The conveyor and press builders we supply keep asking for a tough inductive proximity sensor, the big M30 threaded kind that tells a 24 V controller when steel is in front of it. I want our own. Plan on 100,000 a year, at a factory cost under 14 euros each, fixings included.

It has to see a 45 mm square of 1 mm steel at 12 mm for certain, anywhere from -25 to +70 °C. It goes through a 30.5 mm hole in plain steel brackets up to 10 mm thick, with an M30 x 1.5 thread outside, and fitters have 36 mm spanners. Set fully back, its face should stand no more than 10 mm in front of the bracket, because things get knocked off. From there the fitter wants 10 mm of adjustment forwards. It mustn't shake loose, and it has to survive somebody with a long spanner putting 150 Nm on the fixing. Keep it under 65 mm long without the cable and under 200 g with its fixings.

Customers plug in their own M12 x 1 A-coded cordsets (male side on our sensor, IEC 61076-2-101). Supply is 10 to 30 V DC and the output is PNP, normally open. Cables get trodden on, so allow for 100 N on the cordset, straight back or sideways, acting 40 mm behind the plug. The switching state should be visible from any side. These machines are wet with coolant, so it needs IP67: under a metre of water without letting any in.

**Design reasoning**

**What the bracket and the fitter demand**

1. *Rated distance: 15 mm.* A sensor of this class is only assured to 81% of its rated distance, so 12 mm for certain needs 12 / 0.81 = 14.8 mm.

2. *Clamp force: 25 kN.* With the usual factor of 0.2, 150 Nm on an M30 thread gives 150 / (0.2 x 0.030) = 25 kN. This sizes the barrel, nuts and washer.

3. *Two nuts, each 6 mm thick.* The front nut can sit 1 mm behind the face, which puts the bracket 7 mm behind it. A 10 mm nut would make that 11 mm and miss the limit. The full thread is 36.9 mm long. Less two nuts, a 2.9 mm washer and a 10 mm bracket, 12 mm of adjustment remains.

**Getting 15 mm out of a 30 mm thread**

4. *Coil inside the metal barrel, facing forwards.* A coil in a plastic cap ahead of the thread would reach further. But the core and face take 9.9 mm, so with the nut behind them the face would stand about 17 mm out. Inside the barrel, brass screens the field sideways and protects the core.

5. *Half pot core, 22.5 mm across and 8.9 high, in MnZn ferrite.* With its cup it nearly fills the barrel's 25 mm bore. A core 2 mm larger in the same cup would need a 27 mm bore, leaving about 50 mm² of brass under the thread. At 25 kN that is 500 MPa, the strength of the tube.

6. *Twenty turns of litz on a bobbin.* I estimate 28 µH, which rings at about 580 kHz with 2.7 nF. Steel at 15 mm should change the loss by only about 8%, an estimate still to be tested. So each sensor is calibrated after potting, through its own plug, and the board corrects for temperature.

7. *A 1 mm plastic face.* The core is pressed against its floor, since every gap there costs range.

**A barrel for the long spanner**

8. *Hard-drawn brass tube, bored to 25.* The thread root is 28.16, so the section is 132 mm² and 25 kN gives 190 MPa, against 500 MPa tensile strength. The thinnest wall between the nuts is 1.5 mm, at the 28 mm flats. These flats only hold the sensor's position; the nuts are tightened against each other.

9. *The wide face seat is only 1 mm deep.* At 26.65 diameter along the whole 11 mm cup it would leave 65 mm² and 385 MPa. Behind the rim the cup steps down to 24.7.

10. *Toothed washer of hardened steel.* Ten inward teeth have their two sides bent opposite ways by 35°, so radial edges bite both neighbouring faces. Pressed flat, the teeth offer about 128 mm², or 195 MPa at 25 kN.

**Plug, lamp and filling ports in one neck**

11. *A separate plug shell pressed into the barrel.* One housing turned from solid would start as 57 mm of 30 mm bar, 342 g of brass. A 43 mm length of 30/25 tube is 79 g. The cost aim settles it: turn the tube, and die-cast the complicated end in zinc.

12. *Neck sized by the trodden cable.* The side pull acts 51.4 mm behind the window centres: 5.1 Nm. Four 3.6 mm windows leave about 230 mm⁴, so the stress is 5,140 x 5.35 / 230 = 120 MPa. The bore therefore stays at 7.8 almost to the windows' rear edge and reaches 9.4 only behind them, where the thinner wall sees 101 MPa.

13. *Four windows and one light guide.* An LED on each face of the board's tip sits between the windows. Translucent polyamide moulded into the shell fills all four and closes them. Its front end has flared grooves that gather the board.

14. *Two 3 mm ports in the shell's back*, one for filling and one as riser, clear of the contacts.

**Keeping coolant out**

15. *Fill the sensor with epoxy.* It holds the board and wires and seals the seams without screws or covers. The cup's rim is 0.05 mm tight and closes the mouth; resin fills the 10 mm long gap behind it. At the rear, a 24 x 1 O-ring in a 0.8 mm gap is squeezed 20%.

**How each piece is made**

- Barrel: turned from tube, threaded, flats milled, nickel plated.
- Nuts: sliced from stock 36 mm hexagon brass bar; thread and bearing face cut in one chucking.
- Washer: progressive die, hardened, zinc plated.
- Cup and board adapter: injection moulded in glass-filled PBT, the cup with draft and even walls.
- Bobbin: injection moulded in PA6.
- Core: pressed and sintered, so no undercuts; poles and rim ground.
- Shield: 0.1 mm copper foil, stamped and rolled, left open so that it is no shorted turn.
- Plug shell: zinc die casting with drafted bores and flats where the thread crosses the parting; both seats turned, windows drilled, nickel plated.
- Light guide: PA6 injected into the plated shell.
- Plug insert: PA6 injected round the pins.
- Pins: cold headed brass, gold over nickel.
- Coil: litz wire wound on the bobbin and varnished.
- Circuit board: 1 mm FR4, assembled and programmed.
- Bought: the NBR O-ring.

**Assembly, front to back**

1. Mould the guide into the shell and fit the O-ring. Mould the insert round the pins.
2. Wind the coil, bond the bobbin into the core, then add adapter and board.
3. Solder the coil leads, shield and three 32 mm wires.
4. Press the core to the cup's floor in a dose of resin and cure it.
5. Press the barrel over the cup.
6. Thread the wires through the shell and press it in.
7. Solder the wires to pins 1, 3 and 4 outside the neck, feed back the slack and press in the insert.
8. Face down, evacuate, fill with epoxy and cure under pressure.
9. Calibrate and test.
10. Run on a nut, the washer and the other nut.

**Check against the brief**

- Steel at 12 mm, -25 to +70 °C: to be tested; rated 15 mm.
- Bracket hole, thread, spanner and M12 plug: met by size. The 30 mm thread passes a 30.5 mm hole, the nuts are 36 mm across flats, and the plug is male M12 x 1, A-coded.
- Face at most 10 mm proud when set back: met, 7 mm. The effect of a brass nut so near the face is to be tested.
- Adjustment: met, 12 mm on a 10 mm bracket.
- Shaking loose: to be tested.
- 150 Nm: to be tested on the whole fixing. The barrel's axial stress is 190 MPa by calculation, but the threads also squeeze its thin wall, the washer's teeth are pressed flat, and with the sensor fully forward the rear nut sits where the flats cut into the thread. Before release, the wall's combined stress must be worked out against the tube's yield strength, and so must the shear in the thread that the flats leave.
- Length: met, 58 mm.
- Mass: met by estimate, about 170 g.
- 100 N on the cordset: to be tested. The neck's 120 MPa leaves out the peak at the windows' edges, and the pressed joint and the shell's back are not calculated. All three sums are needed before the shell's tool is ordered.
- Supply and PNP output: to be tested.
- State visible all round: four windows; brightness to be tested.
- IP67: to be tested.
- Cost: not costed, so 14 euros at 100,000 a year isn't shown; pieces, tooling, assembly and calibration have to be priced. Tube, die casting, stock hexagon and a screwless potted build serve it.

Trade-offs I accept:

- Steel level with the face in a plain hole can hold the output on. The face must stand 4 mm proud of steel, or sit in a recess 45 across and 4 deep.
- Neighbouring sensors need about 70 mm between them.
- The face must not serve as a stop.
- The nuts can run off either end.
- A failed sensor is replaced whole.

design.py (build123d, millimetres) builds the pieces and their assembly, and ends with product, the parts list, where each made piece names the folder of its shop programs. Its other words: bodies: what moves as one, the first standing still; joins: how the copies of a body hold; joints: a tree, each at 0 in the pose drawn; after: joints that move first; holds_by: the pair that keeps a setting, or hand, or load; order: each copy with the way it comes from, and how far; show: about six seconds of the product at work; stands: false if it is held, hung or bolted down; mounted: what a wall, door or bench holds; comes_out: pulls right out; in_place: wound, tied or threaded where it sits; yearly: how many are made in a year; spec: the ratings, loads, sizes and flows of such a product; harnesses: wires and cables with their ends, holds and runs, cut to length.

FILE: design.py
"""M30 shielded inductive proximity sensor with an M12 plug. Round pieces are built about the z axis, from z = 0 up."""
from math import asin, atan2, cos, degrees, hypot, radians, sin, tan

from build123d import *


LENGTH = 58
DRAFT = 0.6  # degrees on moulded walls
PRESS_METAL = 0.05  # tight on the diameter before knurling
BARB_TIGHT, BARB_LAND, BARB_RAMP = 0.2, 1.2, 1  # the ribs or ring by which a moulded piece grips its seat

# Barrel: M30 x 1.5 to IEC 60947-5-2, for a bracket hole of 30.5.
# The sensor is quasi-flush, as 15 mm types are: its face stands 4 proud of a steel bracket, or level with it in a recess 45 across and 4 deep
THREAD_D, THREAD_PITCH, THREAD_L, THREAD_CHAMFER = 30, 1.5, 39, 1
BARREL_L, BAND_D, EDGE = 43, 27.8, 0.2
FLATS, FLATS_FROM = 28, 31
FACE_SEAT_D = 26.65  # only as deep as the face is thick, so that the whole thread has the wall that the nuts' torque needs
BORE_D, SHELL_SEAT_D, SHELL_SEAT_L = 25, 26, 5
LEAD_IN, LEAD_IN_L = 0.25, 0.7  # eases the O-ring and the cup in

# Nuts (M30 x 1.5, spanner 36; thin, with 3.5 turns of thread, which bear the rated torque) and washer
NUT_AF, NUT_T, NUT_FACE_D, NUT_CHAMFER, NUT_SINK_D, NUT_SINK = 36, 6, 35.8, 20, 30.4, 30
WASHER_AT, WASHER_D, WASHER_T = 18, 41, 1
WASHER_BORE, ROOT_D, TEETH, STEM_W, ROOT_R = 30.6, 37, 10, 1.8, 0.4
TOOTH_L, TOOTH_BEND_AT, TOOTH_TIP, TOOTH_BEND, TOOTH_R, BEND_K, TOOTH_BITE = 1.7, 1.4, 1.2, 35, 1.5, 0.43, 0.03
TOOTH_ARC = radians(TOOTH_BEND) * (TOOTH_R + BEND_K * WASHER_T)
TOOTH_RISE = TOOTH_R * (1 - cos(radians(TOOTH_BEND))) + TOOTH_TIP * sin(radians(TOOTH_BEND)) - TOOTH_BITE
FRONT_NUT_AT, REAR_NUT_AT = WASHER_AT - TOOTH_RISE, WASHER_AT + WASHER_T + TOOTH_RISE

# Sensing head
FACE_D, GATE_DIMPLE_D, GATE_DIMPLE, GATE_D = 26.7, 1.8, 0.15, 0.9
CUP_D, CUP_L, CUP_FLOOR, CUP_BORE = 24.7, 11, 1, 22.7
RIBS, RIB_R, RIB_TIP_R = 6, 0.6, 0.3
CORE_D, CORE_H, CORE_HOLE = 22.5, 8.9, 5.4  # half pot core, as large as the barrel's wall allows
GROOVE_D, POST_D, GROOVE_H, SLOT_W, SLOT_FROM = 19.5, 11.3, 5.9, 3.5, 7.5
BOBBIN_D, BOBBIN_BORE, BOBBIN_H, BOBBIN_WALL, NOTCH_W, FLANGE_DRAFT = 19.1, 11.7, 5.6, 0.7, 3, 1.5
COIL_D, COIL_BORE, COIL_H = 18.4, BOBBIN_BORE + 2 * BOBBIN_WALL, BOBBIN_H - 2 * BOBBIN_WALL
PEG_D, PEG_L, ADAPTER_D, ADAPTER_L, ADAPTER_BORE, ADAPTER_FLOOR = 5.2, 3, 7, 4, 2.6, 1.1
CORE_BACK, CUP_TAPER = CUP_FLOOR + CORE_H, 2 * (CUP_L - CUP_FLOOR) * tan(radians(DRAFT))
BOBBIN_AT = CUP_FLOOR + GROOVE_H - BOBBIN_H

# Circuit board and shield
BOARD_AT, BOARD_T, BOARD_SLOT, BOARD_CORNER = CORE_BACK + ADAPTER_FLOOR, 1, 1.3, 0.8
BOARD_STEPS = [(26.2, 21), (29.3, 8.6), (35.7, 4.4)]  # (length, width) of the body, the tongue and the LEDs' tip
SHIELD_AT, SHIELD_L, SHIELD_R, SHIELD_T, SHIELD_WRAP = 15.5, 15, 11, 0.1, 340
TAB_L, TAB_R, TAB_STRAIGHT, TAG_L, TAG_W = 1.8, 0.3, 0.3, 3, 1.4
LED_AT, LED_ROOM = BOARD_STEPS[-1][0] - 1.1, (1.4, 2.2, 3)  # an LED on each face of the tip, between the windows
PART_FIELD, PARTS_H = ((0.8, -9.5), (24.8, 17.4)), 1.7  # (corner, size) of where the other parts stand
WIRE_PADS = {"J1": (22.3, 3.2), "J2": (22.3, -3), "J3": (22.3, 0.1), "L1": (2.2, -5)}  # supply, 0 V, output and coil
TAB_LEAN = degrees(asin((BOARD_T / 2 + SHIELD_T + TAB_R) / hypot(SHIELD_R - TAB_R, TAB_STRAIGHT)) + atan2(TAB_STRAIGHT, SHIELD_R - TAB_R))
TAB_ROOT = (SHIELD_R - TAB_R) * cos(radians(TAB_LEAN)) + TAB_STRAIGHT * sin(radians(TAB_LEAN))

# Plug: M12 x 1 male, A-coded, to IEC 61076-2-101
PLUG_D, PLUG_PITCH, PLUG_FROM, PLUG_TO, NECK_D = 12, 1, 50.3, 56, 10.7
PARTING, SEAM_H, SEAM_W, FLAT_DRAFT = 45, 0.08, 0.3, 1
BACK_DRAFT, CAST_DRAFT, CORE_DRAFT, CAST_STOCK = 5, 2, 1, 0.4
WINDOWS, WINDOW_D, WINDOW_AT = 4, 3.6, 46.6
RIM_D, RIM_L = 10.4, 1
SHELL_AT, SHELL_END = BARREL_L - SHELL_SEAT_L, LENGTH - RIM_L
SHELL_WALL, SKIRT_BORE, NECK_BORE, INSERT_SEAT_D, SHELL_FILLET, PILOT_PLAY = 1.5, 22, 7.8, 9.4, 0.5, 0.15
SEAT_CONE_FROM, SEAT_CONE_TO = 48.1, 48.7  # the neck keeps its thick wall past the windows, and widens to the insert's seat behind them
PORT_D, PORT_CIRCLE, PORT_DRAFT = 3, 16.4, 4  # the resin's fill port and riser in the shell's back
LUG_W, LUG_L, LUG_PLAY = 1.2, 0.6, 0.1  # keys the insert to the shell
RING_BORE, RING_CORD, RING_GROOVE_D, RING_GROOVE_W, RING_GROOVE_AT = 24, 1, 24.4, 1.4, 1
SOCKET_D, SOCKET_L, KEY_W, KEY_FROM = 8.2, 9, 1.4, 3.2
INSERT_FLOOR, INSERT_GAP = 1.8, 0.1
PIN_D, PIN_CIRCLE, PIN_L, PIN_TAIL, PIN_NOSE, COLLAR_D, COLLAR_L = 1, 5, 6.5, 4, 0.4, 1.6, 0.5
SOLDER_CUP_D, SOLDER_CUP_L, COLLAR_AT = 0.6, 1.2, PIN_TAIL - (INSERT_FLOOR + COLLAR_L) / 2
GUIDE_BORE, GUIDE_GROOVE_L, GROOVE_MOUTH, GROOVE_END = 6.6, 3, (9.3, 2.2), (8.8, 1.1)
SOCKET_FLOOR = LENGTH - SOCKET_L
INSERT_AT, PIN_AT = SOCKET_FLOOR - INSERT_FLOOR, SOCKET_FLOOR - PIN_TAIL
GUIDE_SHOULDER, GUIDE_L, SHELL_L = SHELL_SEAT_L - SHELL_WALL, INSERT_AT - INSERT_GAP - SHELL_AT, SHELL_END - SHELL_AT
PIN_PLACES = PolarLocations(PIN_CIRCLE / 2, 4, start_angle=45).locations  # pins 1 to 4, the key between 1 and 2

UP, DOWN = (Align.CENTER, Align.CENTER, Align.MIN), (Align.CENTER, Align.CENTER, Align.MAX)


def slope(length, angle):
    return length * tan(radians(angle))


def half(points):
    """The corners of a half section, from (diameter, z)."""
    return [(d / 2, z) for d, z in points]


BARREL_OUTSIDE = [(THREAD_D - 2 * THREAD_CHAMFER, 0), (THREAD_D, THREAD_CHAMFER), (THREAD_D, THREAD_L - (THREAD_D - BAND_D) / 2),
                  (BAND_D, THREAD_L), (BAND_D, BARREL_L - EDGE), (BAND_D - 2 * EDGE, BARREL_L)]
CUP_SEAT = [(FACE_SEAT_D, 0), (FACE_SEAT_D, CUP_FLOOR), (BORE_D + 2 * LEAD_IN, CUP_FLOOR), (BORE_D, CUP_FLOOR + LEAD_IN_L)]
SHELL_SEAT = [(BORE_D, SHELL_AT), (SHELL_SEAT_D, SHELL_AT), (SHELL_SEAT_D, BARREL_L - LEAD_IN_L), (SHELL_SEAT_D + 2 * LEAD_IN, BARREL_L)]


def make_barrel():
    with BuildPart() as barrel:
        with BuildSketch(Plane.XZ):
            Polygon(*half(CUP_SEAT + SHELL_SEAT + BARREL_OUTSIDE[::-1]), align=None)
        revolve(axis=Axis.Z)
        with BuildSketch(Plane.XY.offset(FLATS_FROM)):  # spanner flats
            Rectangle(2 * THREAD_D, 2 * THREAD_D)
            Rectangle(2 * THREAD_D, FLATS, mode=Mode.SUBTRACT)
        extrude(amount=BARREL_L, mode=Mode.SUBTRACT)
    return barrel.part


def make_nut():
    """Flat on the side that bears, chamfered on the other."""
    sink, corners = slope((NUT_SINK_D - THREAD_D) / 2, NUT_SINK), NUT_AF / cos(radians(30)) + 1
    with BuildPart() as nut:
        with BuildSketch():
            RegularPolygon(NUT_AF / 2, 6, major_radius=False)
        extrude(amount=NUT_T)
        with BuildSketch(Plane.XZ):
            Polygon(*half([(THREAD_D, sink), (NUT_SINK_D, 0), (corners, 0), (corners, NUT_T - slope((corners - NUT_FACE_D) / 2, NUT_CHAMFER)),
                           (NUT_FACE_D, NUT_T), (NUT_SINK_D, NUT_T), (THREAD_D, NUT_T - sink)]), align=None)
        revolve(axis=Axis.Z, mode=Mode.INTERSECT)
    return nut.part


def washer_blank(reach):
    """The flat ring with its T-shaped teeth, which reach so far to each side of their stems."""
    with BuildSketch() as blank:
        Circle(WASHER_D / 2)
        Circle(ROOT_D / 2, mode=Mode.SUBTRACT)
        with PolarLocations(WASHER_BORE / 2, TEETH):
            Rectangle((ROOT_D - WASHER_BORE) / 2 + ROOT_R, STEM_W, align=(Align.MIN, Align.CENTER))
            Rectangle(TOOTH_L, 2 * reach, align=(Align.MIN, Align.CENTER))
        roots = ROOT_D / 2, hypot(WASHER_BORE / 2 + TOOTH_L, STEM_W / 2)
        fillet([v for v in blank.vertices() if any(abs(hypot(v.X, v.Y) - r) < 0.005 for r in roots)], ROOT_R)
    return blank.sketch


def make_washer():
    """Internal teeth, each set like a propeller: its two radial edges bite the two faces, against the way a right-hand nut comes loose."""
    with BuildPart() as wing:
        with BuildSketch(Plane.YZ.offset(WASHER_BORE / 2)):
            with BuildLine():
                bend = JernArc((-TOOTH_BEND_AT, WASHER_T / 2), (-1, 0), TOOTH_R + WASHER_T / 2, -TOOTH_BEND)
                PolarLine(bend @ 1, TOOTH_TIP, direction=bend % 1)
            trace(line_width=WASHER_T)
        extrude(amount=TOOTH_L, dir=(1, 0, 0))
    with BuildPart() as washer:
        extrude(washer_blank(TOOTH_BEND_AT), amount=WASHER_T)
        with PolarLocations(0, TEETH):  # a tooth's sides are bent opposite ways, in place of a twist
            add(wing.part)
            add(wing.part.rotate(Axis((0, 0, WASHER_T / 2), (1, 0, 0)), 180))
    return washer.part


def make_cup():
    """The sensing face. Its rim closes the barrel's mouth; tapered ribs grip the bore, and resin runs forward between them up to the rim."""
    with BuildPart() as cup:
        with BuildSketch(Plane.XZ):
            Polygon(*half([(0, 0), (FACE_D, 0), (FACE_D, CUP_FLOOR - EDGE), (FACE_D - EDGE, CUP_FLOOR), (CUP_D, CUP_FLOOR), (CUP_D - CUP_TAPER, CUP_L), (0, CUP_L)]), align=None)
            Polygon(*half([(GATE_D, 0), (GATE_DIMPLE_D, 0), (GATE_DIMPLE_D - 2 * GATE_DIMPLE, GATE_DIMPLE), (GATE_D, GATE_DIMPLE)]),
                    align=None, mode=Mode.SUBTRACT)  # dimple round the gate
        revolve(axis=Axis.Z)
        with Locations((0, 0, CUP_FLOOR)), PolarLocations((BORE_D + BARB_TIGHT) / 2 - RIB_R, RIBS, start_angle=180 / RIBS):
            Cone(RIB_R, RIB_TIP_R, CORE_H, align=UP)
        with BuildSketch(Plane.XZ):  # the core's seat, with a lead-in
            Polygon(*half([(0, CUP_FLOOR), (CUP_BORE, CUP_FLOOR), (CUP_BORE + CUP_TAPER, CUP_L - LEAD_IN_L), (CUP_BORE + CUP_TAPER + EDGE, CUP_L), (0, CUP_L)]), align=None)
        revolve(axis=Axis.Z, mode=Mode.SUBTRACT)
    return cup.part


def make_core(stock=0):
    """Half pot core, open to the face, with two wire slots. stock: what the grinder takes off the poles and the rim."""
    with BuildPart() as core:
        with BuildSketch(Plane.XY.offset(-stock)):
            Circle(CORE_D / 2 + stock)
            Circle(CORE_HOLE / 2, mode=Mode.SUBTRACT)
            with PolarLocations(SLOT_FROM + CORE_D / 2, 2, start_angle=90):
                SlotOverall(CORE_D, SLOT_W, mode=Mode.SUBTRACT)
        extrude(amount=CORE_H + stock)
        with BuildSketch(Plane.XY.offset(GROOVE_H)):
            Circle(GROOVE_D / 2)
            Circle(POST_D / 2, mode=Mode.SUBTRACT)
        extrude(amount=-CORE_H, mode=Mode.SUBTRACT)
    return core.part


def make_bobbin():
    rim, waist = BOBBIN_WALL - slope((BOBBIN_D - COIL_BORE) / 2, FLANGE_DRAFT), BOBBIN_BORE - 2 * slope(BOBBIN_H / 2, DRAFT)
    with BuildPart() as bobbin:
        with BuildSketch(Plane.XZ):
            Polygon(*half([(BOBBIN_BORE, 0), (BOBBIN_D, 0), (BOBBIN_D, rim), (COIL_BORE, BOBBIN_WALL), (COIL_BORE, BOBBIN_H - BOBBIN_WALL),
                           (BOBBIN_D, BOBBIN_H - rim), (BOBBIN_D, BOBBIN_H), (BOBBIN_BORE, BOBBIN_H), (waist, BOBBIN_H / 2)]), align=None)
        revolve(axis=Axis.Z)
        with BuildSketch(Plane.XY.offset(BOBBIN_H)):  # notch for the leads
            with Locations((0, COIL_BORE / 2 + BOBBIN_WALL + BOBBIN_D / 2)):
                Rectangle(NOTCH_W, BOBBIN_D)
        extrude(amount=-BOBBIN_WALL, mode=Mode.SUBTRACT)
    return bobbin.part


def make_coil():
    with BuildPart() as coil:
        Cylinder(COIL_D / 2, COIL_H, align=UP)
        Hole(COIL_BORE / 2)
    return coil.part


def make_adapter():
    """Its peg centres it in the core, and its slot takes the board's front edge."""
    with BuildPart() as adapter:
        Cylinder(PEG_D / 2, PEG_L, align=UP)
        chamfer(adapter.edges().sort_by(Axis.Z)[0], EDGE)
        with Locations((0, 0, PEG_L)):
            Cylinder(ADAPTER_D / 2, ADAPTER_L, align=UP)
        with Locations((0, 0, PEG_L + ADAPTER_FLOOR)):
            Box(ADAPTER_D, BOARD_SLOT, ADAPTER_L, align=UP, mode=Mode.SUBTRACT)
        Hole(ADAPTER_BORE / 2)
    return adapter.part


def make_board():
    """Lies along x, from its front edge."""
    with BuildPart() as board:
        with BuildSketch() as shape:
            for length, width in BOARD_STEPS:
                Rectangle(length, width, align=(Align.MIN, Align.CENTER))
            fillet(shape.vertices(), BOARD_CORNER)
        extrude(amount=BOARD_T)
    return board.part


def make_shield():
    """Foil rolled round the board, left open so that it is no shorted turn; its tab runs on past each end, to be soldered in the open."""
    level = (BOARD_T + SHIELD_T) / 2
    with BuildPart() as shield:
        with BuildSketch():
            with BuildLine():
                tab = Line((TAB_ROOT - TAB_L, level), (TAB_ROOT, level))
                bend = JernArc(tab @ 1, tab % 1, TAB_R + SHIELD_T / 2, 90 + TAB_LEAN)
                rise = PolarLine(bend @ 1, TAB_STRAIGHT, direction=bend % 1)
                wrap = JernArc(rise @ 1, rise % 1, SHIELD_R + SHIELD_T / 2, SHIELD_WRAP)
                PolarLine(wrap @ 1, TAB_STRAIGHT, direction=wrap % 1)
            trace(line_width=SHIELD_T)
        extrude(amount=SHIELD_L)
        with Locations((TAB_ROOT - TAB_L, BOARD_T / 2, -TAG_L)):
            Box(TAG_W, SHIELD_T, SHIELD_L + 2 * TAG_L, align=Align.MIN)
    return shield.part


def port_cores():
    """The two pins that core the resin's ports, above and below the board."""
    with BuildPart() as pins:
        with Locations((0, 0, GUIDE_SHOULDER)), PolarLocations(PORT_CIRCLE / 2, 2, start_angle=PARTING + 90):
            Cone(PORT_D / 2, PORT_D / 2 - slope(2 * SHELL_WALL, PORT_DRAFT), 2 * SHELL_WALL, align=UP)
    return pins.part


def lug_notch():
    """In the end of the neck, on the parting."""
    with BuildPart() as notch, Locations((NECK_D / 2, 0, SHELL_L)):
        Box(NECK_D - NECK_BORE, LUG_W + LUG_PLAY, LUG_L + LUG_PLAY, align=DOWN)
    return notch.part


INSERT_SEAT = [(NECK_BORE, SEAT_CONE_FROM - SHELL_AT), (INSERT_SEAT_D, SEAT_CONE_TO - SHELL_AT), (INSERT_SEAT_D, SHELL_L)]


def make_shell_casting():
    """As cast, parted on the XZ plane, with stock on both seats."""
    seat, back = SHELL_SEAT_D + 2 * CAST_STOCK, SHELL_SEAT_L + slope((SHELL_SEAT_D - NECK_D) / 2, BACK_DRAFT)
    start, end, step = PLUG_FROM - SHELL_AT, PLUG_TO - SHELL_AT, (PLUG_D - NECK_D) / 2
    floor, cored, cone = SKIRT_BORE - 2 * slope(GUIDE_SHOULDER, CAST_DRAFT), INSERT_SEAT_D - 2 * CAST_STOCK, SEAT_CONE_TO - SHELL_AT
    with BuildPart() as casting:
        with BuildSketch(Plane.XZ) as section:
            Polygon(*half([(SKIRT_BORE, 0), (seat, 0), (seat, SHELL_SEAT_L), (NECK_D, back), (NECK_D, start), (PLUG_D, start + step), (PLUG_D, end - step),
                           (NECK_D, end), (NECK_D, SHELL_L), (cored + 2 * slope(SHELL_L - cone, CORE_DRAFT), SHELL_L), (cored, cone), (NECK_BORE, cone), (NECK_BORE, GUIDE_L),
                           (NECK_BORE + 2 * slope(GUIDE_L - GUIDE_SHOULDER, CORE_DRAFT), GUIDE_SHOULDER), (floor, GUIDE_SHOULDER)]), align=None)
            fillet([section.vertices().sort_by_distance((d / 2, z))[0] for d, z in ((NECK_D, back), (floor, GUIDE_SHOULDER))], SHELL_FILLET)
        revolve(axis=Axis.Z)
        ridge = NECK_D / 2 + SEAM_H
        with BuildSketch(Plane.XY.offset(start)):  # drafted flats where the thread crosses the parting
            with PolarLocations(0, 2):
                Polygon((ridge, 0), (ridge - slope(PLUG_D / 2, FLAT_DRAFT), -PLUG_D / 2), (PLUG_D, 0), (ridge - slope(PLUG_D / 2, FLAT_DRAFT), PLUG_D / 2), align=None)
        extrude(amount=end - start, mode=Mode.SUBTRACT)
        with BuildSketch(Plane.XY.offset(SHELL_SEAT_L)):  # parting seam along the neck
            with PolarLocations(0, 2):
                Polygon((ridge, 0), (ridge - 2 * SEAM_H, SEAM_W), (ridge - 2 * SEAM_H, -SEAM_W), align=None)
        extrude(amount=SHELL_L - SHELL_SEAT_L)
        add([port_cores(), lug_notch()], mode=Mode.SUBTRACT)
    return casting.part


SHELL_SPIGOT = [(SHELL_SEAT_D - 2 * EDGE - PILOT_PLAY, 0), (SHELL_SEAT_D - PILOT_PLAY, EDGE), (SHELL_SEAT_D - PILOT_PLAY, RING_GROOVE_AT + RING_GROOVE_W),
                (SHELL_SEAT_D + PRESS_METAL, RING_GROOVE_AT + RING_GROOVE_W + EDGE), (SHELL_SEAT_D + PRESS_METAL, SHELL_SEAT_L + 1)]


def make_shell():
    with BuildPart() as shell:
        add(make_shell_casting())
        with BuildSketch(Plane.XZ):  # turned seat, knurled behind the O-ring groove
            Polygon(*half(SHELL_SPIGOT + [(THREAD_D, SHELL_SEAT_L + 1), (THREAD_D, 0)]), align=None)
            with Locations((RING_GROOVE_D / 2, RING_GROOVE_AT)):
                Rectangle(2 * RING_CORD, RING_GROOVE_W, align=Align.MIN)
            Polygon(*half([(0, SEAT_CONE_FROM - SHELL_AT), *INSERT_SEAT, (0, SHELL_L)]), align=None)  # bored seat of the insert
        revolve(axis=Axis.Z, mode=Mode.SUBTRACT)
        with Locations((0, 0, WINDOW_AT - SHELL_AT)), PolarLocations(NECK_D / 2, WINDOWS, start_angle=PARTING):
            Cylinder(WINDOW_D / 2, WINDOW_D, rotation=(0, 90, 0), mode=Mode.SUBTRACT)
    return shell.part


def make_guide():
    """Moulded into the shell, where it fills the windows. It spreads the LEDs' light to them, and two flared grooves gather the board's tongue."""
    with BuildPart() as guide:
        with BuildSketch(Plane.XZ):
            Polygon(*half([(GUIDE_BORE + 2 * slope(GUIDE_L, DRAFT), 0), (NECK_D - 2 * slope(GUIDE_SHOULDER, DRAFT), 0), (NECK_D, GUIDE_SHOULDER),
                           (NECK_D, SEAT_CONE_TO - SHELL_AT), INSERT_SEAT[1], INSERT_SEAT[0], (NECK_BORE, GUIDE_L), (GUIDE_BORE, GUIDE_L)]), align=None)
        revolve(axis=Axis.Z)
        add(Rot(0, 0, -PARTING) * make_shell(), mode=Mode.SUBTRACT)
        for z, size in ((0, GROOVE_MOUTH), (GUIDE_GROOVE_L, GROOVE_END)):
            with BuildSketch(Plane.XY.offset(z)):
                Rectangle(*size)
        loft(mode=Mode.SUBTRACT)
    return guide.part


def make_insert():
    """The M12 A-coded cup with its key and a closed floor. A ring under the rim grips the shell and stops the resin that bonds the rest."""
    ring, top, spigot = INSERT_SEAT_D + BARB_TIGHT, LENGTH - INSERT_AT, NECK_BORE - 2 * INSERT_GAP
    under, heel, toe = top - RIM_L, SEAT_CONE_TO - INSERT_AT, SEAT_CONE_FROM - INSERT_AT
    tip = under - BARB_LAND - BARB_RAMP
    with BuildPart() as insert:
        with BuildSketch(Plane.XZ):
            Polygon(*half([(0, 0), (spigot - 2 * slope(toe, DRAFT), 0), (spigot, toe),
                           (INSERT_SEAT_D - 2 * slope(tip - heel, DRAFT), heel), (INSERT_SEAT_D, tip), (ring, under - BARB_LAND), (ring, under),
                           (RIM_D, under), (RIM_D - 2 * slope(RIM_L, DRAFT), top - EDGE), (RIM_D - 2 * EDGE, top),
                           (SOCKET_D + 2 * slope(SOCKET_L, DRAFT), top), (SOCKET_D, INSERT_FLOOR), (0, INSERT_FLOOR)]), align=None)
        revolve(axis=Axis.Z)
        with BuildSketch(Plane.XY.offset(INSERT_FLOOR)):  # key
            with Locations((0, KEY_FROM + KEY_W / 2)):
                Circle(KEY_W / 2)
                Rectangle(KEY_W, (INSERT_SEAT_D - EDGE) / 2 - KEY_FROM - KEY_W / 2 - EDGE, align=(Align.CENTER, Align.MIN))
        extrude(amount=SOCKET_L - RIM_L, taper=DRAFT)
        with Locations((0, 0, under)), PolarLocations(ring / 2, 1, start_angle=-PARTING):  # lug
            Box(RIM_D - ring - LUG_PLAY, LUG_W, LUG_L, align=DOWN)
        with Locations((0, 0, PIN_AT - INSERT_AT)), Locations(*PIN_PLACES):
            add(make_pin(), mode=Mode.SUBTRACT)
    return insert.part


def make_pin():
    """Solder cup, a collar that lies buried in the insert's floor, and round-nosed contact."""
    with BuildPart() as pin:
        Cylinder(PIN_D / 2, PIN_TAIL + PIN_L, align=UP)
        fillet(pin.edges().sort_by(Axis.Z)[-1], PIN_NOSE)
        with Locations((0, 0, COLLAR_AT)):
            Cylinder(COLLAR_D / 2, COLLAR_L, align=UP)
        Cylinder(SOLDER_CUP_D / 2, SOLDER_CUP_L, align=UP, mode=Mode.SUBTRACT)
    return pin.part


def make_potting():
    """The resin that fills the sensor, round the cup and up into the shell's two ports; z is counted from the sensing face."""
    # It also fills the coil's room, the core's slots and the narrower seams, which are left empty here
    board = Plane((0, -BOARD_T / 2, BOARD_AT), x_dir=(0, 0, 1), z_dir=(0, 1, 0))
    shell = Pos(0, 0, SHELL_AT) * Rot(0, 0, -PARTING)
    with BuildPart() as potting:
        with BuildSketch(Plane.XZ):
            Polygon(*half([(0, CUP_FLOOR), (CORE_HOLE, CUP_FLOOR), (CORE_HOLE, CORE_BACK - PEG_L), (ADAPTER_BORE, CORE_BACK - PEG_L), (ADAPTER_BORE, CORE_BACK),
                           ((CUP_BORE + CUP_D) / 2, CORE_BACK), ((CUP_BORE + CUP_D) / 2, CUP_FLOOR), *CUP_SEAT[2:], (BORE_D, SHELL_AT), (SKIRT_BORE, SHELL_AT),
                           (SKIRT_BORE, BARREL_L), (NECK_BORE, BARREL_L), (NECK_BORE, INSERT_AT), (0, INSERT_AT)]), align=None)
        revolve(axis=Axis.Z)
        for place, piece in ((Pos(), make_cup()), (Pos(0, 0, CORE_BACK - PEG_L), make_adapter()), (Pos(0, 0, SHIELD_AT), make_shield()),
                             (shell, make_shell()), (Pos(0, 0, SHELL_AT), make_guide()), (board, make_board())):
            add(place * piece, mode=Mode.SUBTRACT)
        with Locations((0, 0, PIN_AT)), Locations(*PIN_PLACES):
            add(make_pin(), mode=Mode.SUBTRACT)
        with BuildSketch(board.offset(BOARD_T)), Locations(PART_FIELD[0]):  # the board's parts, as blocks
            Rectangle(*PART_FIELD[1], align=Align.MIN)
        extrude(amount=PARTS_H, mode=Mode.SUBTRACT)
        with Locations(board), Locations((LED_AT, 0, BOARD_T / 2)):
            Box(*LED_ROOM, mode=Mode.SUBTRACT)
    return potting.part


def make_o_ring():
    with BuildPart() as ring:
        Torus((RING_GROOVE_D + RING_CORD) / 2, RING_CORD / 2)
    return ring.part


HEIGHT = WASHER_D / 2


def station(x):
    """A round piece's place, x behind the sensing face."""
    return Plane((x, 0, HEIGHT), x_dir=(0, 1, 0), z_dir=(1, 0, 0)).location


if __name__ == "__main__":
    nut, pin = make_nut(), make_pin()
    assembly = Compound(children=[
        station(0) * make_barrel(),  # Barrel-1
        station(FRONT_NUT_AT) * Rot(0, 180, 0) * nut,  # Nut-1
        station(REAR_NUT_AT) * nut,  # Nut-2
        station(WASHER_AT) * make_washer(),  # Toothed washer-1
        station(0) * make_cup(),  # Face cup-1
        station(CUP_FLOOR) * make_core(),  # Pot core-1
        station(BOBBIN_AT) * make_bobbin(),  # Bobbin-1
        station(BOBBIN_AT + BOBBIN_WALL) * make_coil(),  # Coil-1
        station(CORE_BACK - PEG_L) * make_adapter(),  # Board adapter-1
        Pos(BOARD_AT, 0, HEIGHT - BOARD_T / 2) * make_board(),  # Circuit board-1
        station(SHIELD_AT) * make_shield(),  # Shield-1
        station(SHELL_AT) * Rot(0, 0, -PARTING) * make_shell(),  # Plug shell-1
        station(SHELL_AT + RING_GROOVE_AT + RING_GROOVE_W / 2) * make_o_ring(),  # O-ring-1
        station(SHELL_AT) * make_guide(),  # Light guide-1
        station(INSERT_AT) * make_insert(),  # Plug insert-1
        *[station(PIN_AT) * Pos(place.position) * pin for place in PIN_PLACES],  # Contact pin
        station(0) * make_potting(),  # Potting-1
    ])

FRONT, REAR = [-1, 0, 0], [1, 0, 0]
PINS = [f"Contact pin-{n}" for n in (1, 2, 3, 4)]
POTTED = ["Barrel-1", "Face cup-1", "Pot core-1", "Board adapter-1", "Circuit board-1", "Shield-1", "Light guide-1", "Plug shell-1", "Plug insert-1", *PINS]
TURN = 360 / THREAD_PITCH  # degrees of a nut for each mm
CORDSET_L = 40  # a straight socket stands out so far behind the plug; a side pull acts there
WIRE_L, SLACK_LOOP = 32, [(2, 1, 7), (-3, 1, 9), (-7, 0.5, 7), (-4, 0, 4.5)]  # (behind the pad, share of the way across to the pin, height)
FORWARD, BACK = round(REAR_NUT_AT + NUT_T), round(FRONT_NUT_AT - NUT_T - BARREL_L)  # travel that takes nuts and washer off either end


def thread(male, d, pitch, start, end):
    return [{"male": male, "d": d, "pitch": pitch, "from": [0, 0, start], "to": [0, 0, end]}]


def link(net, pin, pad, colour):
    """A wire from its hole in the board to a pin's solder cup. It is long enough to be soldered outside the neck; its slack then lies in a loop in the barrel."""
    y, z, _ = PIN_PLACES[pin - 1].position
    side, (pad_x, pad_y) = 1 if z > 0 else -1, WIRE_PADS[pad]
    loop = [[BOARD_AT + pad_x + x, pad_y + (y - pad_y) * share, HEIGHT + side * height] for x, share, height in SLACK_LOOP]
    return {"name": f"{net} wire", "after": "@contacts",
            "ends": {"pin": {"on": PINS[pin - 1], "by": "solder", "at": [PIN_AT, y, HEIGHT + z], "out": FRONT, "after": "Plug insert-1"},
                     "pad": {"board": "Circuit board-1", "ref": pad, "out": [0, 0, side], "after": "Shield-1"}},
            "runs": [["pin", WIRE_L, [SHELL_AT, y, HEIGHT + z], *loop, "pad"]],
            "wires": [[net, "pin.1", "pad.1", f"AWG28 PTFE {colour}", 0.22]]}


COIL_LEADS = {
    "name": "Coil leads", "after": "Circuit board-1",
    "ends": {"coil": {"on": "Coil-1", "by": "lead", "at": [BOBBIN_AT + BOBBIN_H - BOBBIN_WALL, 0, HEIGHT + COIL_D / 2 - 0.4], "out": REAR, "row": [0, 1, 0], "pitch": 0.8},
             "pads": {"board": "Circuit board-1", "ref": "L1", "out": [0, 0, 1]}},
    "runs": [["coil", 15, "pads"]],
    "wires": [["INB", "coil.1", "pads.1", "AWG28 red", 0.01], ["INA", "coil.2", "pads.2", "AWG28 red", 0.01]]}

product = {
    "name": "M30 inductive proximity sensor",
    "yearly": 100000,
    "pieces": {
        "Barrel": {"folder": "barrel", "material": "brass C360", "finish": "nickel", "threads": thread(True, THREAD_D, THREAD_PITCH, 0, THREAD_L)},
        "Nut": {"folder": "nut", "material": "brass C360", "finish": "nickel", "threads": thread(False, THREAD_D, THREAD_PITCH, 0, NUT_T)},
        "Toothed washer": {"folder": "washer", "material": "steel C45", "finish": "zinc steel"},
        "Face cup": {"folder": "cup", "material": "PBT-GF30", "finish": "#c6bebb plastic"},
        "Pot core": {"folder": "core", "material": "ceramic ferrite MnZn", "finish": "ceramic ferrite MnZn"},
        "Bobbin": {"folder": "bobbin", "material": "PA6", "finish": "white plastic"},
        "Coil": {"folder": "coil", "material": "copper winding", "finish": "copper"},
        "Board adapter": {"folder": "adapter", "material": "PBT-GF30", "finish": "black plastic"},
        "Circuit board": {"folder": "board", "material": "FR4"},
        "Shield": {"folder": "shield", "material": "copper", "finish": "copper"},
        "Plug shell": {"folder": "shell", "material": "zinc", "finish": "nickel", "threads": thread(True, PLUG_D, PLUG_PITCH, PLUG_FROM - SHELL_AT, PLUG_TO - SHELL_AT)},
        "O-ring": {"bought": f"ORING {RING_BORE}x{RING_CORD}", "material": "rubber NBR"},
        "Light guide": {"folder": "guide", "material": "PA6", "finish": "clear"},
        "Plug insert": {"folder": "insert", "material": "PA6", "finish": "#c4bcb8 plastic"},
        "Contact pin": {"folder": "pin", "material": "brass C260", "finish": "gold"},
        "Potting": {"folder": "potting", "material": "cast epoxy", "finish": "clear"},
    },
    "bodies": {"sensor": ["Barrel-1"], "front nut": ["Nut-1"], "rear nut": ["Nut-2"], "washer": ["Toothed washer-1"]},
    "joins": [
        ["Face cup-1", "Barrel-1", "glue"], ["Plug insert-1", "Plug shell-1", "glue"],  # the potting resin fills these seams up to their tight rims, and seals them
        ["Face cup-1", "Barrel-1", "press"], ["Plug shell-1", "Barrel-1", "press"],
        ["Light guide-1", "Plug shell-1", "overmould"], ["Plug insert-1", "Plug shell-1", "press"],
        *[["Plug insert-1", pin, "overmould"] for pin in PINS],
        ["Pot core-1", "Face cup-1", "glue"], ["Bobbin-1", "Pot core-1", "glue"], ["Coil-1", "Bobbin-1", "glue"],  # the coil by its varnish
        ["Board adapter-1", "Pot core-1", "glue"], ["Circuit board-1", "Board adapter-1", "glue"], ["Shield-1", "Circuit board-1", "solder"],
        *[["Potting-1", copy, "glue"] for copy in POTTED],
    ],
    # Each runs over the whole barrel once the others are out of its way. Behind the thread's end a nut only slides
    "joints": [
        {"name": "front nut", "type": "screw", "on": "sensor", "moves": "front nut", "at": [0, 0, HEIGHT], "axis": FRONT, "pitch": THREAD_PITCH,
         "range": [BACK * TURN, FORWARD * TURN], "after": {"rear nut": BACK * TURN, "washer.slide": BACK}, "comes_out": True, "holds_by": ["Nut-1", "Toothed washer-1"]},
        {"name": "rear nut", "type": "screw", "on": "sensor", "moves": "rear nut", "at": [0, 0, HEIGHT], "axis": FRONT, "pitch": THREAD_PITCH,
         "range": [BACK * TURN, FORWARD * TURN], "after": {"front nut": FORWARD * TURN, "washer.slide": FORWARD}, "comes_out": True, "holds_by": ["Nut-2", "Toothed washer-1"]},
        {"name": "washer", "type": "turn-slide", "on": "sensor", "moves": "washer", "at": [0, 0, HEIGHT], "axis": FRONT,
         "range": [BACK, FORWARD], "after": {"front nut": FORWARD * TURN, "rear nut": BACK * TURN}, "comes_out": True},
    ],
    # The core is pressed to the cup's floor in a dose of resin, which cures before the barrel goes on.
    "order": [
        {"group": "contacts", "steps": [{"put": PINS}, {"put": ["Plug insert-1"], "from": FRONT, "travel": 16}]},
        {"group": "plug", "steps": [
            {"put": ["Plug shell-1"]},
            {"put": ["Light guide-1"], "from": FRONT, "travel": 14},
            {"put": ["O-ring-1"], "from": FRONT, "travel": 5}]},
        {"put": ["Bobbin-1"]},
        {"put": ["Coil-1"], "in_place": "wound"},
        {"put": ["Pot core-1"], "from": REAR, "travel": 10},
        {"put": ["Board adapter-1"], "from": REAR, "travel": 6},
        {"put": ["Circuit board-1"], "from": REAR, "travel": 6},
        {"put": ["Shield-1"], "from": REAR, "travel": 38},
        {"put": ["Face cup-1"], "from": FRONT, "travel": 14},
        {"put": ["Barrel-1"], "from": REAR, "travel": 50},
        {"put": ["@plug"], "from": REAR, "travel": 12},
        {"put": ["@contacts"], "from": REAR, "travel": 16},
        {"put": ["Potting-1"], "in_place": "poured"},
        {"put": ["Nut-2"], "from": FRONT, "travel": 30},
        {"put": ["Toothed washer-1"], "from": FRONT, "travel": 24},
        {"put": ["Nut-1"], "from": FRONT, "travel": 20},
    ],
    "harnesses": [COIL_LEADS, link("SUPPLY", 1, "J1", "brown"), link("GND", 3, "J2", "blue"), link("OUT", 4, "J3", "black")],
    "show": [*[{"move": {"front nut": mm * TURN, "washer.slide": mm, "rear nut": mm * TURN}, "seconds": 1.2} for mm in (14, -15, 0)],
             {"light": True, "seconds": 1.2}, {"light": False, "seconds": 0.6}, {"light": True, "seconds": 1.2}],
    "stands": False,
    "mounted": ["Barrel-1"],
    "spec": {"size": [LENGTH, None, None], "grams": 170, "volts": 24, "watts": 0.3, "ip": 67,  # 10 to 30 V, and its own use without the 200 mA load
             "mates": [["Barrel-1", "sensor M30"], ["Plug shell-1", "M12 male"]],
             "loads": [{"on": "Plug shell-1", "newtons": 100, "way": [0, 0, -1], "at": [LENGTH + CORDSET_L, 0, HEIGHT]},
                       {"on": "Plug shell-1", "newtons": 100, "way": REAR, "at": [PLUG_TO, 0, HEIGHT]},
                       {"joint": "front nut", "newton_metres": 150}]},
}
